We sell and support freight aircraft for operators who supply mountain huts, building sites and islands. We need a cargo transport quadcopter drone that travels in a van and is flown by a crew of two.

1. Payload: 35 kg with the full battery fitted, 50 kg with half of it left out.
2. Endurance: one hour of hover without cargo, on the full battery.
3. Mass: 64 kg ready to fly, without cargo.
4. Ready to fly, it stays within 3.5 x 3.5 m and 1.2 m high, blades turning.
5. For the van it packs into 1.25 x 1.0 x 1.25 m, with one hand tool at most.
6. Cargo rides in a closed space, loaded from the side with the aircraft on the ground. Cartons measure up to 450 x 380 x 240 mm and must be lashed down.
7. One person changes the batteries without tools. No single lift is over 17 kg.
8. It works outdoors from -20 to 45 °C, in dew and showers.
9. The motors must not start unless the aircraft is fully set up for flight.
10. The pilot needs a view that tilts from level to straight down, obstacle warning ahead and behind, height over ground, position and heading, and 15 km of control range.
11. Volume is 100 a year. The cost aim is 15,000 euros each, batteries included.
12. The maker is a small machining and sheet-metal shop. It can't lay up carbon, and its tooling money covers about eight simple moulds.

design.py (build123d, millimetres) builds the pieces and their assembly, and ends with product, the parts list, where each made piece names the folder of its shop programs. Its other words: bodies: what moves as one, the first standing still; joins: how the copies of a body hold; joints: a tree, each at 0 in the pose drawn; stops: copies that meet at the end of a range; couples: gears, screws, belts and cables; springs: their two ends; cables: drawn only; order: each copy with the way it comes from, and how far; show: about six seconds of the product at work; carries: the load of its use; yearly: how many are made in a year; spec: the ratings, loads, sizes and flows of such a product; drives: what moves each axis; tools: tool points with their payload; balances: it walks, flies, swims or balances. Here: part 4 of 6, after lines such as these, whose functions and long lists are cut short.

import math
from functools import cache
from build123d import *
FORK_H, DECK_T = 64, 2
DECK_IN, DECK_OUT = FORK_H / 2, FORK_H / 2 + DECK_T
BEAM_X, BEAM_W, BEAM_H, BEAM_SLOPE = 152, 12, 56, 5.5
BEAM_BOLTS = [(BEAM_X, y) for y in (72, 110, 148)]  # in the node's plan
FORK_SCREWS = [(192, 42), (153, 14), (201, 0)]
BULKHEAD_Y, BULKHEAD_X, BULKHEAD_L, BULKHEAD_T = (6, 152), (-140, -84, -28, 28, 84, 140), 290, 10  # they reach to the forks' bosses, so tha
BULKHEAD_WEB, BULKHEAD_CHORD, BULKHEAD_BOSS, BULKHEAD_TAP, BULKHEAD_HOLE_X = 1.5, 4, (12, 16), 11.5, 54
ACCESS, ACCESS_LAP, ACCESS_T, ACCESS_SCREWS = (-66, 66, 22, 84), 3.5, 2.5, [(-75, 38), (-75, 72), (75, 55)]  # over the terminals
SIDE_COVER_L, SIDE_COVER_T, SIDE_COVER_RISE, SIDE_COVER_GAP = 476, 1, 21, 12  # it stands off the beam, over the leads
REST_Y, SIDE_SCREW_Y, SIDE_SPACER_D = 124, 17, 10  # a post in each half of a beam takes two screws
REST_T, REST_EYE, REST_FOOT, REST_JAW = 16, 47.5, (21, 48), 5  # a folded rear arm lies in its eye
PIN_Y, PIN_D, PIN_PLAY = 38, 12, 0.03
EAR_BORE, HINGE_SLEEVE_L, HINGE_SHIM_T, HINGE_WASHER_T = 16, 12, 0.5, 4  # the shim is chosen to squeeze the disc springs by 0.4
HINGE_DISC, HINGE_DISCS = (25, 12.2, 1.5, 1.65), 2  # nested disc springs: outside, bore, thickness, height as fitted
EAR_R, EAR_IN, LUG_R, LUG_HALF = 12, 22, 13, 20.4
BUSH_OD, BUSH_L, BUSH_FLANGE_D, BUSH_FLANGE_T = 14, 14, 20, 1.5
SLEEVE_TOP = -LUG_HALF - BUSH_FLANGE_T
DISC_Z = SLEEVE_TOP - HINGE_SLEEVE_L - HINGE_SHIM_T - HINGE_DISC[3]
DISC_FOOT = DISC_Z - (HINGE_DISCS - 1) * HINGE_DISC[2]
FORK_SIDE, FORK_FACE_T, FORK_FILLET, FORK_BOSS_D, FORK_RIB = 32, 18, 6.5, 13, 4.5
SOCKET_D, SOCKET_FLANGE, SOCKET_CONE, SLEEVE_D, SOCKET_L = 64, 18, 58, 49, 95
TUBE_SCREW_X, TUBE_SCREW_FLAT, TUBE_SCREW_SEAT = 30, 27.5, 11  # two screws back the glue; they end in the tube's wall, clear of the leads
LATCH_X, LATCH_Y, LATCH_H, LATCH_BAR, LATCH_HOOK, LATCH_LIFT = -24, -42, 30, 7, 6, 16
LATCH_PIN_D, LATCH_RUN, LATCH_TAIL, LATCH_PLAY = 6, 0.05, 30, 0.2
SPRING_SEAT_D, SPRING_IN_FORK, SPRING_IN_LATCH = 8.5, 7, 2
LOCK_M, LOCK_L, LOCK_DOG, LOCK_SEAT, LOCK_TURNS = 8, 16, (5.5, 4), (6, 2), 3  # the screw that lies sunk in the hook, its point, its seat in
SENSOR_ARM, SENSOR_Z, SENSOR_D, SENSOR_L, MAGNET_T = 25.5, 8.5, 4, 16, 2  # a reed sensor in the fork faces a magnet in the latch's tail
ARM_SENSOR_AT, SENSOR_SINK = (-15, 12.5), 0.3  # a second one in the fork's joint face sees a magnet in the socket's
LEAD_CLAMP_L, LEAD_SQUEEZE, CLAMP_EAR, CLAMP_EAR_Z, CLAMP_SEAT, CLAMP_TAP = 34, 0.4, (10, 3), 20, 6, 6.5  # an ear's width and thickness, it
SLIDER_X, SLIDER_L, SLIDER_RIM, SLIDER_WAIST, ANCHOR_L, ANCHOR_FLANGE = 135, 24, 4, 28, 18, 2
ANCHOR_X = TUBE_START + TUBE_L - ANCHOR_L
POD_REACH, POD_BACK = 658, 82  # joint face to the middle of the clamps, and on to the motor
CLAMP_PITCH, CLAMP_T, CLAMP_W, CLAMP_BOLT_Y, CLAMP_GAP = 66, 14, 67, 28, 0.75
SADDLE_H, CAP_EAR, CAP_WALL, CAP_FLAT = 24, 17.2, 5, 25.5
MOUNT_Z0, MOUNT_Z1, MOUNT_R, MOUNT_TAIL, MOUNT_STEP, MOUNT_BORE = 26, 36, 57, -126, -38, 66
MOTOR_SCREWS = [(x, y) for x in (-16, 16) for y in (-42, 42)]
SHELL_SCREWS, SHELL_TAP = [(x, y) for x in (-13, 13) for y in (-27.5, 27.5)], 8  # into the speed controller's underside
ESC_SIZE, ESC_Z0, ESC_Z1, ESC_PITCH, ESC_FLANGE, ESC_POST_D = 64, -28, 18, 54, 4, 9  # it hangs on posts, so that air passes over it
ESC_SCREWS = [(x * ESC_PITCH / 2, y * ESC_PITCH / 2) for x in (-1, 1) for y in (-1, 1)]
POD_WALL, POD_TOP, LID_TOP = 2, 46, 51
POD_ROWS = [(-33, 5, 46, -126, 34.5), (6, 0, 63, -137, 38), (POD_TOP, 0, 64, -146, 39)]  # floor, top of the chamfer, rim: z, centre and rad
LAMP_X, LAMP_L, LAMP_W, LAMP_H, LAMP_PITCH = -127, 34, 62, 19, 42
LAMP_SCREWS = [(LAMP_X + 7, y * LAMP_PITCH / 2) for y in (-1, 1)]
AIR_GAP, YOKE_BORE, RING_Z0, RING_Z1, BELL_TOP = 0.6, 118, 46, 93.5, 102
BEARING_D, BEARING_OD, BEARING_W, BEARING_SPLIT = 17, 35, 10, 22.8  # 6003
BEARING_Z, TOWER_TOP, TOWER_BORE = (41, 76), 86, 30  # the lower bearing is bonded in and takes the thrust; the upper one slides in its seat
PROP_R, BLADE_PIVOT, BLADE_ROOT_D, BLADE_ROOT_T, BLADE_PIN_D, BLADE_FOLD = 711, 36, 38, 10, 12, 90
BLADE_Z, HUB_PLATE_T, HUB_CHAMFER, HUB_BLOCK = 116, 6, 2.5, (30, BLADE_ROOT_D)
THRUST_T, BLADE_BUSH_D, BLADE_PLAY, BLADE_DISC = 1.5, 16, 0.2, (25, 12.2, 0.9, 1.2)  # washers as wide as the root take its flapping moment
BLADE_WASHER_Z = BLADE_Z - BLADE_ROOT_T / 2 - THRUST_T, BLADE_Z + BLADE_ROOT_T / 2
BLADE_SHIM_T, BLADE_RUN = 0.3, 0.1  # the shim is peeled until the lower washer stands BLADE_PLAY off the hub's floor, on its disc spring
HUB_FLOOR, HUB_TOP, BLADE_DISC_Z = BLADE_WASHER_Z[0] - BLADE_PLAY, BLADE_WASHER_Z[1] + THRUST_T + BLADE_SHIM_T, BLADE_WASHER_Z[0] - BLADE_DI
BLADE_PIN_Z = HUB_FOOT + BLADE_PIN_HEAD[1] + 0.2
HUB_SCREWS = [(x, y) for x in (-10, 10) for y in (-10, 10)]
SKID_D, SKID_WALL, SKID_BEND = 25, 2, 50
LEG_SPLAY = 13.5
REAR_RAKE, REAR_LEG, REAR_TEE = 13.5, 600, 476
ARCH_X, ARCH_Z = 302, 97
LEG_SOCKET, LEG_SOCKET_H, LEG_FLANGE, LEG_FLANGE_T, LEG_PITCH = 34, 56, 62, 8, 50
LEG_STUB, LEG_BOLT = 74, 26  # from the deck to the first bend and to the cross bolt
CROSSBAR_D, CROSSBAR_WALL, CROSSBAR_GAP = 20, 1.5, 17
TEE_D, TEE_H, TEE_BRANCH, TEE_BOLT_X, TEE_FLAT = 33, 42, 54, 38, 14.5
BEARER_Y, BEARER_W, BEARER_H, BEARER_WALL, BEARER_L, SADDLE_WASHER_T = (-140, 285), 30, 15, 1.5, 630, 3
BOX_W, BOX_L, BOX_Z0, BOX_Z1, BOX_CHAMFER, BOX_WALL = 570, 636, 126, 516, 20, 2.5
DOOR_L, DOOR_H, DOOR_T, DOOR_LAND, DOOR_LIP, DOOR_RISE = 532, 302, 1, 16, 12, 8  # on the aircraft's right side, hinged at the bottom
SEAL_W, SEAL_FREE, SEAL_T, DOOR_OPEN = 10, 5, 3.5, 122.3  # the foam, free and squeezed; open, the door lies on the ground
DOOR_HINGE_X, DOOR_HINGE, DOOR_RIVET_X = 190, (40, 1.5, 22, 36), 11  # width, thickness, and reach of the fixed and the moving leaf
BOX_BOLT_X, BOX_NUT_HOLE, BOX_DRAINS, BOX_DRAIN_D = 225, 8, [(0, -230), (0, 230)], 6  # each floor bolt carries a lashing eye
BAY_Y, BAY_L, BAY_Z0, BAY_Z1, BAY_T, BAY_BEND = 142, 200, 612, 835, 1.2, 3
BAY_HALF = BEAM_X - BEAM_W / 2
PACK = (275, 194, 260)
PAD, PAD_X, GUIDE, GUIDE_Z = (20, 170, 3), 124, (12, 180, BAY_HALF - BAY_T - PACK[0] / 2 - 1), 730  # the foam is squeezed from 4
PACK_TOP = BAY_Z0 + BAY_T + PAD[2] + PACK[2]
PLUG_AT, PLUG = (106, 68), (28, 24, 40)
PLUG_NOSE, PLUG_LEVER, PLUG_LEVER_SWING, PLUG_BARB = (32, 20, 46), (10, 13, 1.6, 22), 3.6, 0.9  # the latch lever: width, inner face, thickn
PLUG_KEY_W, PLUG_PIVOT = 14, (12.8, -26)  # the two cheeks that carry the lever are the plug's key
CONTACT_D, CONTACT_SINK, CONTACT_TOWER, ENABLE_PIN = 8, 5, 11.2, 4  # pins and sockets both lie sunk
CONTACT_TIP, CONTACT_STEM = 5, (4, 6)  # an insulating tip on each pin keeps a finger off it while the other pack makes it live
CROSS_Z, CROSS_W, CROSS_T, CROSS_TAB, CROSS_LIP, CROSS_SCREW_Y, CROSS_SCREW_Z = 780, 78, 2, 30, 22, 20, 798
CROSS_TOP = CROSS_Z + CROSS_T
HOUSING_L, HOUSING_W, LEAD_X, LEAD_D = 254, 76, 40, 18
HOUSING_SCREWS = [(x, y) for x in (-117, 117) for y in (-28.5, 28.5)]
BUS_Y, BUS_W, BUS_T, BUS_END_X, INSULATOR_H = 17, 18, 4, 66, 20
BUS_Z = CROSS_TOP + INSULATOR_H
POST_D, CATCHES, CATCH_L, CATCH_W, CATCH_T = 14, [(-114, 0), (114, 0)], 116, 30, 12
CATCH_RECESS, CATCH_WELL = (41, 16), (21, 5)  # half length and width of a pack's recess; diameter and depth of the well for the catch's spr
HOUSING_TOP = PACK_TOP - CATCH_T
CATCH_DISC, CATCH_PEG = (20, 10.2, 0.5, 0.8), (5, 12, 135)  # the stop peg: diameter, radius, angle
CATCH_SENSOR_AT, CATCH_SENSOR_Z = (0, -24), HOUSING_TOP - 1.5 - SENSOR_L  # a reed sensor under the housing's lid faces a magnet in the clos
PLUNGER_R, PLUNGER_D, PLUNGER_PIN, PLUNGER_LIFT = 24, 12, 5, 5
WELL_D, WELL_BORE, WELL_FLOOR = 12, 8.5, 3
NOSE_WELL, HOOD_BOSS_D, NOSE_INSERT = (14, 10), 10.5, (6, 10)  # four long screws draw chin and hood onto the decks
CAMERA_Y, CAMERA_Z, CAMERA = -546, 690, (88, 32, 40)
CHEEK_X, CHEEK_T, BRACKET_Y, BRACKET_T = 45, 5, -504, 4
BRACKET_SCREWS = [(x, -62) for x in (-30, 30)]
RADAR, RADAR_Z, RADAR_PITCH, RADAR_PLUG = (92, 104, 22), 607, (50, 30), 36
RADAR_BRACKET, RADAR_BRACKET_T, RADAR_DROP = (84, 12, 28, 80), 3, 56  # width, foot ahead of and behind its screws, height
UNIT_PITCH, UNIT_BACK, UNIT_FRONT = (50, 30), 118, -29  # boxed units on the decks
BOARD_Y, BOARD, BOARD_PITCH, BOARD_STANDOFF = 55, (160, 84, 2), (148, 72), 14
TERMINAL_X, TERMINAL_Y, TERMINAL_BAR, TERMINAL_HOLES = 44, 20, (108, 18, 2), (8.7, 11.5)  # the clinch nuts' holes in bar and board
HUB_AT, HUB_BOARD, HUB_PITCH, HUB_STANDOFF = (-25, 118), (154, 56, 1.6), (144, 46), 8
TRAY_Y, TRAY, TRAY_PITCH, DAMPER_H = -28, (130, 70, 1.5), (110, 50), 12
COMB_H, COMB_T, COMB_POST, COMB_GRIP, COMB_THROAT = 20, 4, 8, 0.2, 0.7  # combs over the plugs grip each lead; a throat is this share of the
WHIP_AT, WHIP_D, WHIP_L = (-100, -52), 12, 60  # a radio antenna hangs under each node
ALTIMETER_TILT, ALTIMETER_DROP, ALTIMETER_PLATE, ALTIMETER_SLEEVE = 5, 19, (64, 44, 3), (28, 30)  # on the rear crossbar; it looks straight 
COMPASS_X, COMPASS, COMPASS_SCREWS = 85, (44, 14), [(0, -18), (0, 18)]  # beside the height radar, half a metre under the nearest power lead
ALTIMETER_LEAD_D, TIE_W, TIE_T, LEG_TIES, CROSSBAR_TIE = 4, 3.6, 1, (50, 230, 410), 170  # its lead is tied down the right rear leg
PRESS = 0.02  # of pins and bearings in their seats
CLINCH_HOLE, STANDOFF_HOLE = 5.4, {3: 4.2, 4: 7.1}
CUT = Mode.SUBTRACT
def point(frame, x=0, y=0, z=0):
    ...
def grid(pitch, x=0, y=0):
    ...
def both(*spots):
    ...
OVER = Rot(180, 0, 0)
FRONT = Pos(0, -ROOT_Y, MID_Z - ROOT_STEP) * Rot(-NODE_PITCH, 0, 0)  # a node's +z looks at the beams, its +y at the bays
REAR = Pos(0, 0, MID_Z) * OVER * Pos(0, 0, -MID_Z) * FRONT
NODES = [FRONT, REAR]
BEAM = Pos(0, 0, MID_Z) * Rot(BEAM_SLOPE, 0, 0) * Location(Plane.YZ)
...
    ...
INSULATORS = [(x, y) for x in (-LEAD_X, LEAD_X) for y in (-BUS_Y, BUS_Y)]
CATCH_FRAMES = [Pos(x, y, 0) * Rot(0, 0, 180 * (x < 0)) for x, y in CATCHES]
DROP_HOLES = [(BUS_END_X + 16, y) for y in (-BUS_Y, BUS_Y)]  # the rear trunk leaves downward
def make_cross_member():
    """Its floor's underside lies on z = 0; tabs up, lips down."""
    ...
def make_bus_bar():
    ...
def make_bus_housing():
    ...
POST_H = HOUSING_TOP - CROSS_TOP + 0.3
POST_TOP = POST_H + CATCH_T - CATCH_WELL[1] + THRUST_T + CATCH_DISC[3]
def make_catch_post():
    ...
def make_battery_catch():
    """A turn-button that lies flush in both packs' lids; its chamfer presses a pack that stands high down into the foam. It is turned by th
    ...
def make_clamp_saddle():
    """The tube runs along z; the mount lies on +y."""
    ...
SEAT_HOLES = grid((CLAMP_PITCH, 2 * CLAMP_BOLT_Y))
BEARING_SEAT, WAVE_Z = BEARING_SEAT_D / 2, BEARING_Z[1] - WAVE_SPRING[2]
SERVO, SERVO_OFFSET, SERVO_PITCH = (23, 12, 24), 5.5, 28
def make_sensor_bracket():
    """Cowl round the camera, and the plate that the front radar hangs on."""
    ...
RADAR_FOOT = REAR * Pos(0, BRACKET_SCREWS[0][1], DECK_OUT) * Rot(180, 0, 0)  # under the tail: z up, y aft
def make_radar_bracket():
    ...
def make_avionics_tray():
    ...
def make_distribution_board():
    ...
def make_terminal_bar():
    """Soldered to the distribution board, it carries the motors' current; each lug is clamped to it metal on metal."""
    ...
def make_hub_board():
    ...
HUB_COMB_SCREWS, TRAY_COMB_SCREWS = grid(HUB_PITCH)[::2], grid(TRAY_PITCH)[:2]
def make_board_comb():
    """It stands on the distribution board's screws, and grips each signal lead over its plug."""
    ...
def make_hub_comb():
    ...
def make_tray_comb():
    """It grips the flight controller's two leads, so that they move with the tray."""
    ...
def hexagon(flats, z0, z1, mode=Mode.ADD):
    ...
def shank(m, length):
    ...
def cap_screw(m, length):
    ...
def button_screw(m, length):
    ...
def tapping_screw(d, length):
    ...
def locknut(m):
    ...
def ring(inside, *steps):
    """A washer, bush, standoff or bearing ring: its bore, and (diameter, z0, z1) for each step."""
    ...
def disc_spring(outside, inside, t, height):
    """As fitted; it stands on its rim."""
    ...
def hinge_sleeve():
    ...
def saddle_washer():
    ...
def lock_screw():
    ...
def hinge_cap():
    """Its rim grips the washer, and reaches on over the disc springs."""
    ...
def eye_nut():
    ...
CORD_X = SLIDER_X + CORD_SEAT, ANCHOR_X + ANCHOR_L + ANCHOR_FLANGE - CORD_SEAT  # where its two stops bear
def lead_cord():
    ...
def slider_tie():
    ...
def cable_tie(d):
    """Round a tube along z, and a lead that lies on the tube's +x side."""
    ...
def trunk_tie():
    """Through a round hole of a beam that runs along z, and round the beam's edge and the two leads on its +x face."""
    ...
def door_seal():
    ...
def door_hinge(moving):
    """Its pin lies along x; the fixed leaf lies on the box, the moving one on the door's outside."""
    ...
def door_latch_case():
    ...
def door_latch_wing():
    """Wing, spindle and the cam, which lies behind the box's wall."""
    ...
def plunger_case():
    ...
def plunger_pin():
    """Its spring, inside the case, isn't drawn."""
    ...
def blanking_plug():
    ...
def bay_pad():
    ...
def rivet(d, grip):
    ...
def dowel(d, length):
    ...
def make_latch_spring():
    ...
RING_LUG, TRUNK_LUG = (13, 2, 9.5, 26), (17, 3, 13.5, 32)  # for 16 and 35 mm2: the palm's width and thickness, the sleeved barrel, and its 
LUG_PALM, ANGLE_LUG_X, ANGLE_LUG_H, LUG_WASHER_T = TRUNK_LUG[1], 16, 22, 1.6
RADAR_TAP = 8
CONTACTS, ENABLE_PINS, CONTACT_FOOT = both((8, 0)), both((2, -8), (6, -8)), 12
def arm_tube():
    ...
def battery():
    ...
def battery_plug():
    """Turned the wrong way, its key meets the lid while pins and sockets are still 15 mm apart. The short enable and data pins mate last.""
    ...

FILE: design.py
@cache
def plug_latch():
    """Its spring presses the barb into the pack's groove, until its heel meets the plug; a thumb on its top frees it."""
    (w, y, t, top), back, (_, pivot) = PLUG_LEVER, PLUG_NOSE[1] / 2, PLUG_PIVOT
    with BuildPart() as latch:
        extrude(outline([(back, pivot - 3.5), (y, pivot - 3.5), (y + t, pivot - 1.5), (y + t, -9), (y + t + PLUG_BARB, -4), (y + t + PLUG_BARB, -3), (y + t, -3), (y + t, top - 12), (y + t + 3, top - 10),
                         (y + t + 3, top), (y, top), (y, pivot + 3), (back + 1, pivot + 1), (back + 1, pivot - 2), (back, pivot - 2)], on=Plane.YZ), w / 2, both=True)
        rod(1.5, -PLUG_KEY_W / 2, PLUG_KEY_W / 2, [PLUG_PIVOT], Plane.YZ)
    return latch.part


@cache
def plug_contact():
    """Its foot is pressed into the plug; its metal ends 10 mm down its bore, and is a tight fit in the spring band of the pack's socket."""
    d, length = CONTACT_STEM
    with BuildPart() as contact:
        add(dowel(CONTACT_D + 0.02, PLUG_NOSE[2] - CONTACT_SINK - CONTACT_TIP + CONTACT_FOOT))
        bore(d, 0, length)
    return contact.part


@cache
def contact_tip():
    (d, length), r = CONTACT_STEM, CONTACT_D / 2 - 0.15
    with BuildPart() as tip:
        turned([(0, length), (d / 2 + PRESS, length), (d / 2 + PRESS, 0), (r, 0), (r, 1.5 - CONTACT_TIP), (r - 1, -CONTACT_TIP), (0, -CONTACT_TIP)])
    return tip.part


@cache
def ring_lug(w, t, d, reach):
    with BuildPart() as lug:
        slab(-w / 2, w / 2 + 8, -w / 2, w / 2, 0, t, w / 2 - 0.5)
        rod(d, w / 2 + 3.5, reach, [(0, d / 2 + 0.05)], Plane.YZ)
        bore(6.4, 0, t)
    return lug.part


@cache
def angle_lug():
    w, t, d, _ = TRUNK_LUG
    with BuildPart() as lug:
        slab(-w / 2, ANGLE_LUG_X + w / 2, -w / 2, w / 2, 0, t, w / 2 - 0.5)
        rod(d, t, ANGLE_LUG_H, [(ANGLE_LUG_X, 0)])
        bore(6.4, 0, t)
    return lug.part


@cache
def spacer_post(m, d, h, depth):
    """A bus insulator or a rubber damper, tapped at both ends."""
    with BuildPart() as post:
        turned([(0, 0), (d / 2, 0), (d / 2, h / 4), (0.42 * d, h / 2), (d / 2, 0.75 * h), (d / 2, h), (0, h)])
        bore(m, 0, depth)
        bore(m, h - depth, h)
    return post.part


@cache
def boxed_unit(w, l, h, fins=0):
    """Electronics in a case, with sockets in both ends and four M3 holes under it."""
    with BuildPart() as unit:
        slab(-w / 2, w / 2, -l / 2, l / 2, 0, h, 5)
        chamfer(unit.edges().group_by(Axis.Z)[-1], 1.5)
        for k in range(fins):
            y = (k - (fins - 1) / 2) * 5
            slab(8 - w / 2, w / 2 - 8, y - 1.2, y + 1.2, h - 3, h, mode=CUT)
        for side in (1, -1):
            for y in (-l / 4, 0, l / 4):
                slab(side * (w / 2 - 4), side * w, y - 4.5, y + 4.5, h / 2 - 2.5, h / 2 + 2.5, mode=CUT)
        bore(3, 0, 7, grid(UNIT_PITCH))
    return unit.part


@cache
def radar():
    w, l, h = RADAR
    with BuildPart() as unit:
        slab(-w / 2, w / 2, -l / 2, l / 2, 0, h, 11)
        fillet(unit.edges().group_by(Axis.Z)[-1], 4)
        bore(4, 0, RADAR_TAP, grid(RADAR_PITCH))
        bore(9, 0, 4, [(0, RADAR_PLUG)])
    return unit.part


@cache
def upright_sensor(d, h, screws):
    with BuildPart() as unit:
        rod(d, 0, h)
        fillet(unit.edges().group_by(Axis.Z)[-1], 4)
        bore(3, 0, 7, screws)
    return unit.part


@cache
def radio_antenna():
    with BuildPart() as antenna:
        turned([(0, 0), (WHIP_D / 2, 0), (WHIP_D / 2, 14), (WHIP_D / 2 - 1.5, WHIP_L - 2), (WHIP_D / 2 - 3, WHIP_L), (0, WHIP_L)])
        bore(4, 0, 8)
    return antenna.part


@cache
def camera():
    """It tilts about x and looks along -y."""
    w, l, h = CAMERA
    face = Plane.XZ.offset(l / 2)
    with BuildPart() as unit:
        slab(-w / 2, w / 2, -h / 2, h / 2, -l, 0, 15, face)
        chamfer(unit.faces().sort_by(Axis.Y)[0].edges(), 3)
        slab(-32, 32, -12, 12, -2.5, 0, 9, face, CUT)
        rod(21, -3, 1.5, on=face)
        bore(14, 0.5, 2, on=face)
        rod(10, -3, -1.5, both((22, 0)), face)
        bore(6, w / 2 - 5, w / 2, on=Plane.YZ)
        slab(2.3, 4, -3, 3, w / 2 - 5, w / 2, on=Plane.YZ)  # meets the flat on the servo's shaft
        bore(4, -w / 2, 8 - w / 2, on=Plane.YZ)
    return unit.part


@cache
def camera_pivot():
    with BuildPart() as screw:
        turned([(0, 9), (6, 9), (6, 6.5), (4, 6.5), (4, 0), *shank(4, 6)])
        hexagon(3, 6.5, 9, CUT)
    return screw.part


@cache
def servo_case():
    """Its shaft points to -z."""
    l, w, h = SERVO
    with BuildPart() as case:
        slab(SERVO_OFFSET - l / 2, SERVO_OFFSET + l / 2, -w / 2, w / 2, 0, h, 1.5)
        slab(SERVO_OFFSET - SERVO_PITCH / 2 - 2.5, SERVO_OFFSET + SERVO_PITCH / 2 + 2.5, -w / 2, w / 2, 0, 2, 1.5)
        bore(2.4, 0, 2, [(SERVO_OFFSET + s * SERVO_PITCH / 2, 0) for s in (1, -1)])
        bore(6.1, 0, 5)
    return case.part


@cache
def servo_output():
    with BuildPart() as output:
        rod(6, -CHEEK_T - 5.5, 4.9)
        rod(8, -CHEEK_T - 1, -0.1)
        slab(2.3, 4, -3, 3, -CHEEK_T - 6, -CHEEK_T - 1, mode=CUT)
    return output.part


# ---------------------------------------------------------------- Where each copy lies
def on(frames, spots=((0, 0),), z=0, turn=Rot()):
    return [frame * Pos(x, y, z) * turn for frame in frames for x, y in spots]


HOME = [Pos()]
TO_X, FROM_X, TO_Y, FROM_Y = Rot(0, 90, 0), Rot(0, -90, 0), Rot(-90, 0, 0), Rot(90, 0, 0)  # where a part's +z then points
LEGS = [leg_socket_frame(*corner) for corner in CORNERS]
TEES = [tee_frame(*corner) for corner in CORNERS]
PINS = [h * Pos(0, PIN_Y, 0) * Rot(180 * (side > 0), 0, 0) for h, (side, end) in zip(HINGES, CORNERS)]  # each nut lies on the beams' side of its node
BLADES = [r * Rot(0, 0, a) * Pos(BLADE_PIVOT, 0, 0) for r in ROTORS for a in (0, 180)]
BAYS = [Pos(0, -BAY_Y, 0) * Rot(0, 0, 180), Pos(0, BAY_Y, 0)]
BOARDS = on(NODES, [(0, BOARD_Y)], BOARD_STANDOFF - DECK_OUT)
HUB = FRONT * Pos(*HUB_AT, DECK_IN + HUB_STANDOFF)
TRAY_AT = FRONT * Pos(0, TRAY_Y, DECK_OUT + DAMPER_H)
CAMERA_AT = Pos(0, CAMERA_Y, CAMERA_Z)
SERVO_AT = CAMERA_AT * Pos(CHEEK_X + CHEEK_T, 0, 0) * Location(Plane.YZ)
RADARS = [Pos(0, BRACKET_Y, RADAR_Z) * FROM_Y, RADAR_FOOT * Pos(0, RADAR_BRACKET[2], -RADAR_DROP) * TO_Y * Rot(0, 0, 180)]
INSIDE_UNITS, OUTSIDE_UNITS = on(NODES, [(0, UNIT_FRONT)], -DECK_IN), on(NODES, [(0, UNIT_BACK)], -DECK_OUT, OVER)
WHIPS = [FRONT * Pos(*WHIP_AT, -DECK_OUT) * OVER, REAR * Pos(*WHIP_AT, DECK_OUT)]
ALTIMETER = Pos(0, *tuple(point(TEES[2]))[1:]) * Rot(ALTIMETER_TILT, 0, 0)
TIED_LEG = Pos(-leg(-1)[0].X, *tuple(leg(-1)[0])[1:]) * Rot(REAR_RAKE, 0, 0) * Rot(0, LEG_SPLAY, 0)  # z up the leg, x inward
TRUNK_TIES = [Pos(BEAM_X, 0, 0) * BEAM * Rot(0, 0, turn) * Pos(BEAM_HOLES[1][0], 0, 0) * Rot(0, -90, 0) for turn in (0, 180)]  # front and rear; z toward the beam's end
SKID_BOLTS = both(*[(ARCH_X, y) for y in BEARER_Y])
BUS_ENDS = [(BUS_END_X, y) for y in (-BUS_Y, BUS_Y)]
BUS_TOP, DOOR = BUS_Z + BUS_T, Pos(0, 0, BOX_Z0) * Location(DOORWAY)
BEAMS = [Pos(side * BEAM_X, 0, 0) * BEAM for side in (1, -1)]
SIDE_COVERS = [beam * Rot(0, 180 * (side < 0), 0) * Pos(0, 0, BEAM_W / 2 + SIDE_COVER_GAP) for beam, side in zip(BEAMS, (1, -1))]
RESTS = [cover * Pos(side * REST_Y, 0, SIDE_COVER_T) for cover, side in zip(SIDE_COVERS, (1, -1))]
BULKHEADS = [node * Pos(0, y, 0) * turn * Pos(0, 0, -BULKHEAD_T / 2) for node in NODES for y, turn in zip(BULKHEAD_Y, (TO_Y, FROM_Y))]
LATCHES, BUTTONS, PLUGS = on(HINGES, [(LATCH_X, LATCH_Y)]), on(CATCH_FRAMES, z=CROSS_TOP + POST_H), on(BAYS, [PLUG_AT], PACK_TOP)
BAR_TOP, FLOOR_NUT_T = BOARD[2] + TERMINAL_BAR[2], 4
BOARD_LUG_TOPS = [b * Pos(x, y, BAR_TOP + (RING_LUG[1] if x else LUG_PALM)) for b in BOARDS for x, y in TERMINALS]

at = {
    "Side beam": BEAMS,
    "Hinge fork": HINGES,
    "Inner deck": on(NODES, z=DECK_IN),
    "Outer deck": on(NODES, z=-DECK_OUT),
    "Beam bolt, thread lock": on([FRONT], both(BEAM_BOLTS[0]), -DECK_OUT - LEG_FLANGE_T, OVER) + on([FRONT], both(*BEAM_BOLTS[1:]), -DECK_OUT, OVER) + on([REAR], both(*BEAM_BOLTS), -DECK_OUT, OVER),
    "Deck screw, thread lock": on([FRONT], both(*FORK_SCREWS[1:]), -DECK_OUT, OVER) + on([FRONT], both(*FORK_SCREWS), DECK_OUT) + on([REAR], both(*FORK_SCREWS), -DECK_OUT, OVER) + on([REAR], both(FORK_SCREWS[0]), DECK_OUT),
    "Clinch nut": on([REAR], TAIL_WELLS, -DECK_IN),
    "Bulkhead": BULKHEADS,
    "Bulkhead screw, thread lock": [p for node in NODES for p in on([node], BULKHEAD_SCREWS, -DECK_OUT, OVER) + on([node], BULKHEAD_SCREWS, DECK_OUT)],
    "Access cover": on(NODES, z=DECK_OUT),
    "Access nut": on(NODES, ACCESS_SCREWS, DECK_IN, OVER),
    "Access screw": on(NODES, ACCESS_SCREWS, DECK_OUT + ACCESS_T),
    "Blanking plug": on(BULKHEADS[1::2], BULKHEAD_HOLES, 0, OVER),
    "Side cover": SIDE_COVERS,
    "Side cover spacer": on(SIDE_COVERS, SIDE_SCREWS, -SIDE_COVER_GAP),
    "Side cover screw, thread lock": [cover * Pos(-side * REST_Y, y, SIDE_COVER_T) for cover, side in zip(SIDE_COVERS, (1, -1)) for y in (-SIDE_SCREW_Y, SIDE_SCREW_Y)],
    "Arm rest": RESTS,
    "Rest screw, nylon patch": on(RESTS, [(0, -SIDE_SCREW_Y), (0, SIDE_SCREW_Y)], REST_FOOT[0]),
    "Leg socket": LEGS,
    "Leg socket screw, thread lock": on(LEGS[:2], [(LEG_PITCH / 2, 0)], LEG_FLANGE_T) + on(LEGS[2:], both((LEG_PITCH / 2, 0)), LEG_FLANGE_T),
    "Leg bolt": on(LEGS, [(0, LEG_SOCKET / 2)], LEG_BOLT, TO_Y),
    "Leg nut": on(LEGS, [(0, -LEG_SOCKET / 2)], LEG_BOLT, FROM_Y),
    "Left skid": HOME, "Right skid": HOME,
    "Front crossbar": [TEES[0] * Pos(crossbar_half(1) + CROSSBAR_GAP, 0, 0)],
    "Rear crossbar": [TEES[2] * Pos(crossbar_half(-1) + CROSSBAR_GAP, 0, 0)],
    "Tee half A": TEES, "Tee half B": TEES,
    "Tee screw": [t * u * Pos(x, 0, TEE_FLAT) for t, u in zip(TEES, [OVER, Rot(), Rot(), OVER]) for x in (0, TEE_BOLT_X)],
    "Tee nut": [t * u * Pos(x, 0, TEE_FLAT) for t, u in zip(TEES, [Rot(), OVER, OVER, Rot()]) for x in (0, TEE_BOLT_X)],
    "Bearer": on(HOME, [(0, y) for y in BEARER_Y], BOX_Z0 - BEARER_H),
    "Bearer saddle": on(HOME, SKID_BOLTS, ARCH_Z, FROM_Y),
    "Bearer bolt": on(HOME, SKID_BOLTS, BOX_Z0 - BEARER_H + BEARER_WALL),
    "Saddle washer": on(HOME, SKID_BOLTS, ARCH_Z - SKID_D / 2, OVER),
    "Bearer nut": on(HOME, SKID_BOLTS, ARCH_Z - SKID_D / 2 - SADDLE_WASHER_T, OVER),
    "Cargo box": on(HOME, z=BOX_Z0),
    "Box door": on([DOOR], z=SEAL_T), "Door seal": [DOOR],
    "Door hinge, fixed leaf": on([DOOR], DOOR_HINGES), "Door hinge, moving leaf": on([DOOR], DOOR_HINGES),
    "Door latch case": on([DOOR], DOOR_LATCHES), "Door latch wing": on([DOOR], DOOR_LATCHES),
    "Door rivet": on([DOOR], LEAF_RIVETS, DOOR_KNUCKLE) + on([DOOR], LATCH_RIVETS, DOOR_FACE),
    "Box rivet": on([DOOR], BOX_RIVETS, DOOR_HINGE[1]),
    "Box floor nut": on(HOME, BOX_BOLTS, BOX_Z0 + BOX_WALL),
    "Box bolt, thread lock": on(HOME, BOX_BOLTS, BOX_Z0 - BEARER_WALL, OVER),
    "Lashing eye, thread lock": on(HOME, BOX_BOLTS, BOX_Z0 + BOX_WALL + FLOOR_NUT_T, Rot(0, 0, 90)),
    "Bay cradle": on(HOME, [(0, -BAY_Y), (0, BAY_Y)]),
    "Bay wall": [Pos(0, y, 0) * Rot(0, 0, a) * Pos(0, -BAY_L / 2, 0) for y in (-BAY_Y, BAY_Y) for a in (0, 180)],
    "Bay rivet": [Pos(side * BAY_HALF, mid + y, z) * Rot(0, side * 90, 0) for mid in (-BAY_Y, BAY_Y) for side in (1, -1) for y, z in CRADLE_RIVETS],
    "Bay screw, thread lock": [Pos(side * (BAY_HALF - BAY_T), p.Y, p.Z) * Rot(0, -side * 90, 0) for p in BAY_SCREWS for side in (1, -1)],
    "Bay guide": [Pos(0, y, GUIDE_Z) * Rot(0, 0, a) * Pos(BAY_HALF - BAY_T, 0, 0) * FROM_X for y in (-BAY_Y, BAY_Y) for a in (0, 180)],
    "Bay pad": on(BAYS, both((PAD_X, 0)), BAY_Z0 + BAY_T),
    "Cross member": on(HOME, z=CROSS_Z),
    "Cross member screw, thread lock": [Pos(side * (BAY_HALF - CROSS_T), p.Y, p.Z) * Rot(0, -side * 90, 0) for p in CROSS_SCREWS for side in (1, -1)],
    "Bus insulator": on(HOME, INSULATORS, CROSS_TOP),
    "Insulator screw, thread lock": on(HOME, INSULATORS, CROSS_Z, OVER),
    "Bus bar": on(HOME, [(0, -BUS_Y), (0, BUS_Y)], BUS_Z),
    "Bus screw, thread lock": on(HOME, INSULATORS, BUS_TOP + LUG_PALM + LUG_WASHER_T),
    "Trunk bolt": on(HOME, BUS_ENDS, BUS_TOP + LUG_PALM + LUG_WASHER_T),
    "Trunk nut": on(HOME, BUS_ENDS, BUS_Z - LUG_PALM, OVER),
    "Bus housing": on(HOME, z=CROSS_TOP),
    "Housing insert": on(HOME, HOUSING_SCREWS, CROSS_TOP, OVER),
    "Housing screw": on(HOME, HOUSING_SCREWS, CROSS_Z, OVER),
    "Lead grommet": ([p for node, web in zip(NODES, BULKHEADS[::2]) for p in on([node], LEAD_HOLES, -DECK_IN) + on([node], LEAD_HOLES, DECK_IN, OVER) + on([web], BULKHEAD_HOLES, BULKHEAD_WEB)]
                     + on(HOME, both((LEAD_X, 0)), HOUSING_TOP) + on(HOME, DROP_HOLES, CROSS_TOP)),
    "Catch post": on(HOME, CATCHES, CROSS_TOP),
    "Battery catch": BUTTONS,
    "Catch plunger case": on(BUTTONS, [(0, PLUNGER_R)]), "Catch plunger pin": on(BUTTONS, [(0, PLUNGER_R)]),
    "Catch sensor": on(CATCH_FRAMES, [CATCH_SENSOR_AT], CATCH_SENSOR_Z), "Catch magnet": on(BUTTONS, [CATCH_SENSOR_AT]),
    "Catch thrust washer": on(HOME, CATCHES, CROSS_TOP + POST_H + CATCH_T - CATCH_WELL[1]),
    "Catch disc spring": on(HOME, CATCHES, CROSS_TOP + POST_TOP - CATCH_DISC[3]),
    "Catch washer": on(HOME, CATCHES, CROSS_TOP + POST_TOP),
    "Catch screw, thread lock": on(HOME, CATCHES, CROSS_Z, OVER) + on(HOME, CATCHES, CROSS_TOP + POST_TOP + 1.6),
    "Battery": on(BAYS, z=PACK_TOP - PACK[2]),
    "Battery socket": on(PLUGS, CONTACTS, -PLUG_NOSE[2]),
    "Battery plug": PLUGS,
    "Plug latch": PLUGS,
    "Plug contact": on(PLUGS, CONTACTS, CONTACT_SINK + CONTACT_TIP - PLUG_NOSE[2]),
    "Contact tip": on(PLUGS, CONTACTS, CONTACT_SINK + CONTACT_TIP - PLUG_NOSE[2]),
    "Distribution board": BOARDS,
    "Board standoff": on(NODES, BOARD_POSTS, -DECK_OUT),
    "Board comb": on(BOARDS, z=BOARD[2]),
    "Board screw": on(BOARDS, grid(BOARD_PITCH), BOARD[2] + COMB_H + COMB_T),
    "Terminal bar": on(BOARDS, TERMINALS[1::3], BOARD[2]),
    "Ring lug": [b * Pos(x, y, BAR_TOP) * Rot(0, 0, 180 * (x < 0)) for b in BOARDS for x, y in TERMINALS if x],
    "Trunk lug": on(HOME, BUS_ENDS, BUS_TOP),
    "Angle lug": (on(BOARDS, TERMINALS[1::3], BAR_TOP) + [Pos(x, y, BUS_TOP) * Rot(0, 0, 180 * (x > 0)) for x, y in INSULATORS] + on(HOME, BUS_ENDS, BUS_Z, OVER)),
    "Lug washer": BOARD_LUG_TOPS + on(HOME, INSULATORS + BUS_ENDS, BUS_TOP + LUG_PALM),
    "Terminal screw": on(BOARD_LUG_TOPS, z=LUG_WASHER_T),
    "Terminal nut": on(BOARDS, TERMINALS, BOARD[2], OVER),
    "Power module": INSIDE_UNITS[:1], "RTK receiver": INSIDE_UNITS[1:], "Radio link": OUTSIDE_UNITS[:1], "Flight power module": OUTSIDE_UNITS[1:],
    "Radio antenna": WHIPS,
    "Antenna screw, thread lock": on(WHIPS, z=-DECK_T, turn=OVER),
    "Altimeter mount": [ALTIMETER],
    "Altimeter screw": on([ALTIMETER * ALTIMETER_BOLT * OVER], z=TEE_FLAT), "Altimeter nut": on([ALTIMETER * ALTIMETER_BOLT], z=TEE_FLAT),
    "Height radar": on([ALTIMETER], z=-ALTIMETER_DROP, turn=OVER),
    "Compass": on([ALTIMETER], [(COMPASS_X, 0)], -ALTIMETER_DROP, OVER),
    "Compass screw, nylon patch": on(on([ALTIMETER], [(COMPASS_X, 0)]), COMPASS_SCREWS, ALTIMETER_PLATE[2] - ALTIMETER_DROP),
    "Leg cable tie": [TIED_LEG * Pos(0, 0, -drop) for drop in LEG_TIES],
    "Crossbar cable tie": [ALTIMETER * Pos(-CROSSBAR_TIE, 0, 0) * FROM_X],
    "Trunk cable tie": TRUNK_TIES,
    "Unit screw, thread lock": on([INSIDE_UNITS[0], OUTSIDE_UNITS[0], INSIDE_UNITS[1], OUTSIDE_UNITS[1]], grid(UNIT_PITCH), -DECK_T, OVER) + on([ALTIMETER], grid(UNIT_PITCH), ALTIMETER_PLATE[2] - ALTIMETER_DROP),
    "Hub board": [HUB],
    "Hub standoff": on([FRONT], HUB_POSTS, DECK_IN),
    "Hub board screw": on([HUB], grid(HUB_PITCH)[1::2], HUB_BOARD[2]),
    "Hub comb": on([HUB], z=HUB_BOARD[2]),
    "Hub comb screw": on([HUB], HUB_COMB_SCREWS, HUB_BOARD[2] + COMB_H + COMB_T),

    "Damper": on([FRONT], DAMPERS, DECK_OUT),
    "Avionics tray": [TRAY_AT],
    "Flight controller": on([TRAY_AT], z=TRAY[2]),
    "Tray screw, thread lock": on([FRONT], DAMPERS, DECK_IN, OVER) + on([TRAY_AT], grid(UNIT_PITCH), 0, OVER) + on([TRAY_AT], grid(TRAY_PITCH)[2:], TRAY[2]),
    "Tray comb": on([TRAY_AT], z=TRAY[2]),
    "Tray comb screw, thread lock": on([TRAY_AT], TRAY_COMB_SCREWS, TRAY[2] + 2),
    "Sensor bracket": HOME,
    "Radar bracket": [RADAR_FOOT],
    "Bracket nut": on([FRONT], BRACKET_SCREWS, -DECK_IN) + on([REAR], BRACKET_SCREWS, DECK_IN, OVER),
    "Bracket screw": on([FRONT], BRACKET_SCREWS, -DECK_OUT - 5, OVER) + on([REAR], BRACKET_SCREWS, DECK_OUT + RADAR_BRACKET_T),
    "Obstacle radar": RADARS,
    "Radar screw": on(RADARS[:1], grid(RADAR_PITCH), -BRACKET_T, OVER) + on(RADARS[1:], grid(RADAR_PITCH), -RADAR_BRACKET_T, OVER),
    "Camera": [CAMERA_AT],
    "Camera pivot": [CAMERA_AT * Pos(-CAMERA[0] / 2, 0, 0) * FROM_X],
    "Tilt servo case": [SERVO_AT], "Tilt servo output": [SERVO_AT],
    "Servo screw": on([SERVO_AT], [(SERVO_OFFSET + s * SERVO_PITCH / 2, 0) for s in (1, -1)], 2),
    "Nose hood": [HOOD_AT], "Chin cover": [CHIN_AT], "Tail cover": [TAIL_DECK],
    "Cover screw": on([TAIL_DECK], TAIL_WELLS, WELL_FLOOR),
    "Hood insert": on(HOOD_FEET, z=1, turn=OVER),
    "Nose screw": on(CHIN_FEET, z=WELL_FLOOR),
    "Radome": [RADOME_AT], "Scanning radar": [RADOME_AT], "Antenna cap": ANTENNAS, "RTK antenna": ANTENNAS,
    "Sensor screw": on([RADOME_AT], SCANNER_SCREWS, -WELL_FLOOR, OVER) + on(ANTENNAS, HELIX_SCREWS, -WELL_FLOOR, OVER),
    "Radome screw": on([RADOME_AT], RADOME_SCREWS, -WELL_FLOOR, OVER) + on(ANTENNAS, ANTENNA_SCREWS, -WELL_FLOOR, OVER),
    # arms
    "Hinge pin": on(PINS, z=DECK_IN),
    "Hinge sleeve": on(PINS, z=SLEEVE_TOP, turn=OVER),
    "Hinge shim": on(PINS, z=SLEEVE_TOP - HINGE_SLEEVE_L, turn=OVER),
    "Hinge disc spring": [pin * Pos(0, 0, DISC_Z - k * HINGE_DISC[2]) for pin in PINS for k in range(HINGE_DISCS)],
    "Hinge washer": on(PINS, z=DISC_FOOT, turn=OVER),
    "Hinge nut": on(PINS, z=DISC_FOOT - HINGE_WASHER_T, turn=OVER),
    "Hinge cap": on(PINS, z=DISC_FOOT, turn=OVER),
    "Latch": LATCHES,
    "Lock screw": on(HINGES, [(SOCKET_FLANGE - LOCK_SEAT[1] + LOCK_L, LATCH_Y)], 0, TO_X),
    "Latch magnet": on(LATCHES, [(-SENSOR_ARM, LATCH_HEEL)], SENSOR_Z, FROM_Y),
    "Latch sensor": on(HINGES, [(SENSOR_AT[0], SENSOR_L - FORK_SIDE)], SENSOR_Z, FROM_Y),
    "Arm sensor": [h * Pos(-SENSOR_SINK - SENSOR_L, *ARM_SENSOR_AT) * TO_X for h in HINGES],
    "Arm magnet": [h * Pos(SENSOR_SINK, *ARM_SENSOR_AT) * TO_X for h in HINGES],
    "Lead bush": HINGES,
    "Lead clamp": [h * turn for h in HINGES for turn in (Rot(), OVER)],
    "Lead clamp screw, thread lock": [h * Pos(CLAMP_EAR[1] - CLAMP_SEAT, *spot) * TO_X for h in HINGES for spot in CLAMP_SCREWS],
    "Lead slider": on(HINGES, [(SLIDER_X, 0)]),
    "Slider tie": on(HINGES, [(SLIDER_X + SLIDER_L / 2, 0)], 0, Location(Plane.YZ)),
    "Lead cord": on(HINGES, [(CORD_X[0], 0)], 0, TO_X),
    "Cord anchor": on(CLAMPS, [(ANCHOR_X - POD_REACH, 0)]),
    "Latch pin": [h * Pos(LATCH_X, LATCH_Y, 0) * u * Pos(0, 0, -30) for h, u in zip(HINGES, UPRIGHT)],
    "Latch spring": on(HINGES, [(SPRING_X, SPRING_IN_FORK - FORK_SIDE)], 0, FROM_Y),
    "Front arm socket": HINGES[:2], "Rear arm socket": HINGES[2:],
    "Arm collar": on(HINGES, turn=Rot(0, 90, 0)),
    "Hinge bush": [p * turn * Pos(0, 0, LUG_HALF) for p in PINS for turn in (Rot(), OVER)],
    "Arm tube": [h * u for h, u in zip(HINGES, UPRIGHT)],
    "Tube screw, thread lock": [h * turn * Pos(TUBE_SCREW_X, 0, TUBE_SCREW_FLAT) for h in HINGES for turn in (Rot(), OVER)],
    "Clamp saddle": on(CLAMPS, both((CLAMP_PITCH / 2, 0)), 0, Location(Plane.YZ)),
    "Clamp cap": on(CLAMPS, both((CLAMP_PITCH / 2, 0)), 0, Location(Plane.YZ)),
    "Clamp screw, thread lock": on(CLAMPS, SEAT_HOLES, -CAP_EAR, OVER),
    "Locating screw, thread lock": on(CLAMPS, [(-CLAMP_PITCH / 2, 0)], -CAP_FLAT, OVER),
    "Anchor screw, thread lock": on(CLAMPS, [(CLAMP_PITCH / 2, 0)], -CAP_FLAT, OVER),
    "Front motor mount": PODS[:2], "Rear motor mount": PODS[2:],
    "Speed controller": PODS,
    "Controller screw, thread lock": on(PODS, ESC_SCREWS, ESC_Z1 - ESC_FLANGE, OVER),
    "Motor base": PODS, "Motor stator": PODS,
    "Motor screw, thread lock": on(PODS, MOTOR_SCREWS, MOUNT_Z0, OVER),
    "Bearing outer ring": [p * Pos(0, 0, z) for p in PODS for z in BEARING_Z],
    "Bearing wave spring": on(PODS, z=WAVE_Z),
    "Pod shell": PODS, "Pod end cap": [pod for pod, spin in zip(PODS, SPINS) if spin > 0], "Pod lid": PODS,
    "Shell screw, nylon patch": on(PODS, SHELL_SCREWS, POD_ROWS[0][0], OVER),
    "Lamp board": on(PODS, [(LAMP_X, 0)], LID_TOP),
    "Front lamp lens": on(PODS[:2], [(LAMP_X, 0)], LID_TOP), "Rear lamp lens": on(PODS[2:], [(LAMP_X, 0)], LID_TOP),
    "Lamp screw": on(PODS, LAMP_SCREWS, LID_TOP + LENS_SEAT),
    # rotors
    "Motor shaft": ROTORS, "Motor bell": ROTORS, "Motor magnet ring": ROTORS,
    "Fan cover": on(ROTORS, z=BELL_TOP),
    "Bearing inner ring": [p * Pos(0, 0, z) for p in PODS for z in BEARING_Z],
    "Bearing spacer": on(ROTORS, z=BEARING_Z[0] + BEARING_W),
    "Shaft washer": on(ROTORS, z=BEARING_Z[0], turn=OVER),
    "Shaft screw, thread lock": on(ROTORS, z=BEARING_Z[0] - 2, turn=OVER),
    "Propeller hub": ROTORS,
    "Hub plate": on(ROTORS, z=HUB_TOP),
    "Hub screw, thread lock": on(ROTORS, HUB_SCREWS, HUB_TOP + HUB_PLATE_T),
    "Blade pin": on(BLADES, z=BLADE_PIN_Z),
    "Blade washer": [p * Pos(0, 0, z) for rotor in range(4) for z in BLADE_WASHER_Z for p in BLADES[2 * rotor:2 * rotor + 2]],
    "Blade disc spring": on(BLADES, z=BLADE_DISC_Z),
    "Blade shim": on(BLADES, z=HUB_TOP - BLADE_SHIM_T),
    "Blade bush": on(BLADES, z=BLADE_Z),
    "Blade pin screw, thread lock": on(BLADES, z=HUB_TOP + HUB_PLATE_T),
    "Propeller blade CW": on([b for k, b in enumerate(BLADES) if SPINS[k // 2] < 0], z=BLADE_Z),
    "Propeller blade CCW": on([b for k, b in enumerate(BLADES) if SPINS[k // 2] > 0], z=BLADE_Z),
}


if __name__ == "__main__":
    assembly = Compound(children=[
        *[p * make_side_beam() for p in at["Side beam"]],  # Side beam
        *[p * make_hinge_fork() for p in at["Hinge fork"]],  # Hinge fork
        *[p * make_inner_deck() for p in at["Inner deck"]],  # Inner deck
        *[p * make_outer_deck() for p in at["Outer deck"]],  # Outer deck
        *[p * cap_screw(6, 90) for p in at["Beam bolt, thread lock"]],  # Beam bolt, thread lock
        *[p * button_screw(6, 14) for p in at["Deck screw, thread lock"]],  # Deck screw, thread lock
        *[p * ring(4, (CLINCH_HOLE, -0.9, 0), (7.9, 0, 2)) for p in at["Clinch nut"]],  # Clinch nut
        *[p * make_bulkhead() for p in at["Bulkhead"]],  # Bulkhead
        *[p * button_screw(6, 12) for p in at["Bulkhead screw, thread lock"]],  # Bulkhead screw, thread lock
        *[p * make_access_cover() for p in at["Access cover"]],  # Access cover
        *[p * ring(4, (CLINCH_HOLE, -0.9, 0), (7.9, 0, 2)) for p in at["Access nut"]],  # Access nut
        *[p * button_screw(4, 8) for p in at["Access screw"]],  # Access screw
        *[p * blanking_plug() for p in at["Blanking plug"]],  # Blanking plug
        *[p * make_side_cover() for p in at["Side cover"]],  # Side cover
        *[p * ring(5.3, (SIDE_SPACER_D, 0, SIDE_COVER_GAP)) for p in at["Side cover spacer"]],  # Side cover spacer
        *[p * button_screw(5, 22) for p in at["Side cover screw, thread lock"]],  # Side cover screw, thread lock
        *[p * make_arm_rest() for p in at["Arm rest"]],  # Arm rest
        *[p * button_screw(5, 45) for p in at["Rest screw, nylon patch"]],  # Rest screw, nylon patch
        *[p * make_leg_socket() for p in at["Leg socket"]],  # Leg socket
        *[p * cap_screw(6, 22) for p in at["Leg socket screw, thread lock"]],  # Leg socket screw, thread lock
        *[p * button_screw(5, 45) for p in at["Leg bolt"]],  # Leg bolt
        *[p * locknut(5) for p in at["Leg nut"]],  # Leg nut
        *[p * make_skid(1) for p in at["Left skid"]],  # Left skid
        *[p * make_skid(-1) for p in at["Right skid"]],  # Right skid
        *[p * make_crossbar(1) for p in at["Front crossbar"]],  # Front crossbar
        *[p * make_crossbar(-1) for p in at["Rear crossbar"]],  # Rear crossbar
        *[p * make_tee_half(1) for p in at["Tee half A"]],  # Tee half A
        *[p * make_tee_half(-1) for p in at["Tee half B"]],  # Tee half B
        *[p * button_screw(4, 35) for p in at["Tee screw"]],  # Tee screw
        *[p * locknut(4) for p in at["Tee nut"]],  # Tee nut
        *[p * make_bearer() for p in at["Bearer"]],  # Bearer
        *[p * make_bearer_saddle() for p in at["Bearer saddle"]],  # Bearer saddle
        *[p * button_screw(5, 40) for p in at["Bearer bolt"]],  # Bearer bolt
        *[p * saddle_washer() for p in at["Saddle washer"]],  # Saddle washer
        *[p * locknut(5) for p in at["Bearer nut"]],  # Bearer nut
        *[p * make_cargo_box() for p in at["Cargo box"]],  # Cargo box
        *[p * make_box_door() for p in at["Box door"]],  # Box door
        *[p * door_seal() for p in at["Door seal"]],  # Door seal
        *[p * door_hinge(0) for p in at["Door hinge, fixed leaf"]],  # Door hinge, fixed leaf
        *[p * door_hinge(1) for p in at["Door hinge, moving leaf"]],  # Door hinge, moving leaf
        *[p * door_latch_case() for p in at["Door latch case"]],  # Door latch case
        *[p * door_latch_wing() for p in at["Door latch wing"]],  # Door latch wing
        *[p * rivet(4, DOOR_T + DOOR_HINGE[1]) for p in at["Door rivet"]],  # Door rivet
        *[p * rivet(4, BOX_WALL + DOOR_HINGE[1]) for p in at["Box rivet"]],  # Box rivet
        *[p * ring(6, (BOX_NUT_HOLE, 1 - BOX_WALL, 0), (20, 0, FLOOR_NUT_T)) for p in at["Box floor nut"]],  # Box floor nut
        *[p * button_screw(6, 16) for p in at["Box bolt, thread lock"]],  # Box bolt, thread lock
        *[p * eye_nut() for p in at["Lashing eye, thread lock"]],  # Lashing eye, thread lock
        *[p * make_bay_cradle() for p in at["Bay cradle"]],  # Bay cradle
        *[p * make_bay_wall() for p in at["Bay wall"]],  # Bay wall
        *[p * rivet(3, 2 * BAY_T) for p in at["Bay rivet"]],  # Bay rivet
        *[p * button_screw(5, 12) for p in at["Bay screw, thread lock"]],  # Bay screw, thread lock
        *[p * make_bay_guide() for p in at["Bay guide"]],  # Bay guide
        *[p * bay_pad() for p in at["Bay pad"]],  # Bay pad
        *[p * make_cross_member() for p in at["Cross member"]],  # Cross member
        *[p * button_screw(5, 12) for p in at["Cross member screw, thread lock"]],  # Cross member screw, thread lock
        *[p * spacer_post(6, 18, INSULATOR_H, 8.5) for p in at["Bus insulator"]],  # Bus insulator
        *[p * button_screw(6, 10) for p in at["Insulator screw, thread lock"]],  # Insulator screw, thread lock
        *[p * make_bus_bar() for p in at["Bus bar"]],  # Bus bar
        *[p * cap_screw(6, 16) for p in at["Bus screw, thread lock"]],  # Bus screw, thread lock
        *[p * cap_screw(6, 22) for p in at["Trunk bolt"]],  # Trunk bolt
        *[p * locknut(6) for p in at["Trunk nut"]],  # Trunk nut
        *[p * make_bus_housing() for p in at["Bus housing"]],  # Bus housing
        *[p * ring(4, (5, -8, 0)) for p in at["Housing insert"]],  # Housing insert
        *[p * button_screw(4, 10) for p in at["Housing screw"]],  # Housing screw
        *[p * ring(LEAD_D, (LEAD_D + 4, -4, 0), (LEAD_D + 10, 0, 4)) for p in at["Lead grommet"]],  # Lead grommet
        *[p * make_catch_post() for p in at["Catch post"]],  # Catch post
        *[p * make_battery_catch() for p in at["Battery catch"]],  # Battery catch
        *[p * plunger_case() for p in at["Catch plunger case"]],  # Catch plunger case
        *[p * plunger_pin() for p in at["Catch plunger pin"]],  # Catch plunger pin
        *[p * dowel(SENSOR_D, SENSOR_L) for p in at["Catch sensor"]],  # Catch sensor
        *[p * dowel(SENSOR_D, MAGNET_T) for p in at["Catch magnet"]],  # Catch magnet
        *[p * ring(10.1, (20, 0, THRUST_T)) for p in at["Catch thrust washer"]],  # Catch thrust washer
        *[p * disc_spring(*CATCH_DISC) for p in at["Catch disc spring"]],  # Catch disc spring
        *[p * ring(6.4, (18, 0, 1.6)) for p in at["Catch washer"]],  # Catch washer
        *[p * button_screw(6, 12) for p in at["Catch screw, thread lock"]],  # Catch screw, thread lock
        *[p * battery() for p in at["Battery"]],  # Battery
        *[p * ring(CONTACT_D, (CONTACT_D + 1.6, 0, PLUG_NOSE[2] - CONTACT_SINK)) for p in at["Battery socket"]],  # Battery socket
        *[p * battery_plug() for p in at["Battery plug"]],  # Battery plug
        *[p * plug_latch() for p in at["Plug latch"]],  # Plug latch
        *[p * plug_contact() for p in at["Plug contact"]],  # Plug contact
        *[p * contact_tip() for p in at["Contact tip"]],  # Contact tip
        *[p * make_distribution_board() for p in at["Distribution board"]],  # Distribution board
        *[p * ring(4, (STANDOFF_HOLE[4], 0, BOARD_STANDOFF)) for p in at["Board standoff"]],  # Board standoff
        *[p * make_board_comb() for p in at["Board comb"]],  # Board comb
        *[p * cap_screw(4, 35) for p in at["Board screw"]],  # Board screw
        *[p * make_terminal_bar() for p in at["Terminal bar"]],  # Terminal bar
        *[p * ring_lug(*RING_LUG) for p in at["Ring lug"]],  # Ring lug
        *[p * ring_lug(*TRUNK_LUG) for p in at["Trunk lug"]],  # Trunk lug
        *[p * angle_lug() for p in at["Angle lug"]],  # Angle lug
        *[p * ring(6.4, (14, 0, LUG_WASHER_T)) for p in at["Lug washer"]],  # Lug washer
        *[p * button_screw(6, 12) for p in at["Terminal screw"]],  # Terminal screw
        *[p * ring(6, (TERMINAL_HOLES[0], -0.9, 0), (11, 0, 4)) for p in at["Terminal nut"]],  # Terminal nut
        *[p * boxed_unit(84, 56, 22, 8) for p in at["Power module"]],  # Power module
        *[p * boxed_unit(70, 46, 18, 6) for p in at["Flight power module"]],  # Flight power module
        *[p * boxed_unit(70, 46, 18) for p in at["RTK receiver"]],  # RTK receiver
        *[p * boxed_unit(76, 40, 18) for p in at["Height radar"]],  # Height radar
        *[p * upright_sensor(*COMPASS, tuple(COMPASS_SCREWS)) for p in at["Compass"]],  # Compass
        *[p * button_screw(3, 8) for p in at["Compass screw, nylon patch"]],  # Compass screw, nylon patch
        *[p * make_altimeter_mount() for p in at["Altimeter mount"]],  # Altimeter mount
        *[p * button_screw(4, 35) for p in at["Altimeter screw"]],  # Altimeter screw
        *[p * locknut(4) for p in at["Altimeter nut"]],  # Altimeter nut
        *[p * cable_tie(SKID_D) for p in at["Leg cable tie"]],  # Leg cable tie
        *[p * cable_tie(CROSSBAR_D) for p in at["Crossbar cable tie"]],  # Crossbar cable tie
        *[p * trunk_tie() for p in at["Trunk cable tie"]],  # Trunk cable tie
        *[p * boxed_unit(104, 52, 22, 7) for p in at["Radio link"]],  # Radio link
        *[p * radio_antenna() for p in at["Radio antenna"]],  # Radio antenna
        *[p * button_screw(4, 8) for p in at["Antenna screw, thread lock"]],  # Antenna screw, thread lock
        *[p * button_screw(3, 8) for p in at["Unit screw, thread lock"]],  # Unit screw, thread lock
        *[p * make_hub_board() for p in at["Hub board"]],  # Hub board
        *[p * ring(3, (STANDOFF_HOLE[3], 0, HUB_STANDOFF)) for p in at["Hub standoff"]],  # Hub standoff
        *[p * button_screw(3, 6) for p in at["Hub board screw"]],  # Hub board screw
        *[p * make_hub_comb() for p in at["Hub comb"]],  # Hub comb
        *[p * cap_screw(3, 30) for p in at["Hub comb screw"]],  # Hub comb screw
        *[p * spacer_post(3, 12, DAMPER_H, 5) for p in at["Damper"]],  # Damper
        *[p * make_avionics_tray() for p in at["Avionics tray"]],  # Avionics tray
        *[p * boxed_unit(74, 50, 20) for p in at["Flight controller"]],  # Flight controller
        *[p * button_screw(3, 6) for p in at["Tray screw, thread lock"]],  # Tray screw, thread lock
        *[p * make_tray_comb() for p in at["Tray comb"]],  # Tray comb
        *[p * button_screw(3, 8) for p in at["Tray comb screw, thread lock"]],  # Tray comb screw, thread lock
        *[p * make_sensor_bracket() for p in at["Sensor bracket"]],  # Sensor bracket
        *[p * make_radar_bracket() for p in at["Radar bracket"]],  # Radar bracket
        *[p * ring(4, (CLINCH_HOLE, -0.9, 0), (7.9, 0, 2)) for p in at["Bracket nut"]],  # Bracket nut
        *[p * button_screw(4, 10) for p in at["Bracket screw"]],  # Bracket screw
        *[p * radar() for p in at["Obstacle radar"]],  # Obstacle radar
        *[p * button_screw(4, 10) for p in at["Radar screw"]],  # Radar screw
        *[p * camera() for p in at["Camera"]],  # Camera
        *[p * camera_pivot() for p in at["Camera pivot"]],  # Camera pivot
        *[p * servo_case() for p in at["Tilt servo case"]],  # Tilt servo case
        *[p * servo_output() for p in at["Tilt servo output"]],  # Tilt servo output
        *[p * tapping_screw(2.2, 6.5) for p in at["Servo screw"]],  # Servo screw
        *[p * make_nose_hood() for p in at["Nose hood"]],  # Nose hood
        *[p * make_chin_cover() for p in at["Chin cover"]],  # Chin cover
        *[p * make_tail_cover() for p in at["Tail cover"]],  # Tail cover
        *[p * button_screw(4, 10) for p in at["Cover screw"]],  # Cover screw
        *[p * ring(5, (NOSE_INSERT[0], -NOSE_INSERT[1], 0)) for p in at["Hood insert"]],  # Hood insert
        *[p * cap_screw(5, 80) for p in at["Nose screw"]],  # Nose screw
        *[p * make_radome() for p in at["Radome"]],  # Radome
        *[p * upright_sensor(46, 64, tuple(SCANNER_SCREWS)) for p in at["Scanning radar"]],  # Scanning radar
        *[p * make_antenna_cap() for p in at["Antenna cap"]],  # Antenna cap
        *[p * upright_sensor(26, 52, tuple(HELIX_SCREWS)) for p in at["RTK antenna"]],  # RTK antenna
        *[p * button_screw(3, 8) for p in at["Sensor screw"]],  # Sensor screw
        *[p * tapping_screw(2.9, 9.5) for p in at["Radome screw"]],  # Radome screw
        *[p * make_hinge_pin() for p in at["Hinge pin"]],  # Hinge pin
        *[p * hinge_sleeve() for p in at["Hinge sleeve"]],  # Hinge sleeve
        *[p * ring(PIN_D + 0.1, (18, 0, HINGE_SHIM_T)) for p in at["Hinge shim"]],  # Hinge shim
        *[p * disc_spring(*HINGE_DISC) for p in at["Hinge disc spring"]],  # Hinge disc spring
        *[p * ring(8.4, (25, 0, HINGE_WASHER_T)) for p in at["Hinge washer"]],  # Hinge washer
        *[p * locknut(8) for p in at["Hinge nut"]],  # Hinge nut
        *[p * hinge_cap() for p in at["Hinge cap"]],  # Hinge cap
        *[p * make_latch() for p in at["Latch"]],  # Latch
        *[p * lock_screw() for p in at["Lock screw"]],  # Lock screw
        *[p * dowel(SENSOR_D, MAGNET_T) for p in at["Latch magnet"]],  # Latch magnet
        *[p * dowel(SENSOR_D, SENSOR_L) for p in at["Latch sensor"]],  # Latch sensor
        *[p * dowel(SENSOR_D, SENSOR_L) for p in at["Arm sensor"]],  # Arm sensor
        *[p * dowel(SENSOR_D, MAGNET_T) for p in at["Arm magnet"]],  # Arm magnet
        *[p * make_lead_bush() for p in at["Lead bush"]],  # Lead bush
        *[p * make_lead_clamp() for p in at["Lead clamp"]],  # Lead clamp
        *[p * button_screw(3, 8) for p in at["Lead clamp screw, thread lock"]],  # Lead clamp screw, thread lock
        *[p * make_lead_slider() for p in at["Lead slider"]],  # Lead slider
        *[p * slider_tie() for p in at["Slider tie"]],  # Slider tie
        *[p * lead_cord() for p in at["Lead cord"]],  # Lead cord
        *[p * make_cord_anchor() for p in at["Cord anchor"]],  # Cord anchor
        *[p * dowel(LATCH_PIN_D, 60) for p in at["Latch pin"]],  # Latch pin
        *[p * make_latch_spring() for p in at["Latch spring"]],  # Latch spring
        *[p * make_arm_socket(1) for p in at["Front arm socket"]],  # Front arm socket
        *[p * make_arm_socket(-1) for p in at["Rear arm socket"]],  # Rear arm socket
        *[p * make_arm_collar() for p in at["Arm collar"]],  # Arm collar
        *[p * ring(PIN_D + 0.02, (BUSH_OD, -BUSH_L, 0), (BUSH_FLANGE_D, 0, BUSH_FLANGE_T)) for p in at["Hinge bush"]],  # Hinge bush
        *[p * arm_tube() for p in at["Arm tube"]],  # Arm tube
        *[p * button_screw(5, 8) for p in at["Tube screw, thread lock"]],  # Tube screw, thread lock
        *[p * make_clamp_saddle() for p in at["Clamp saddle"]],  # Clamp saddle
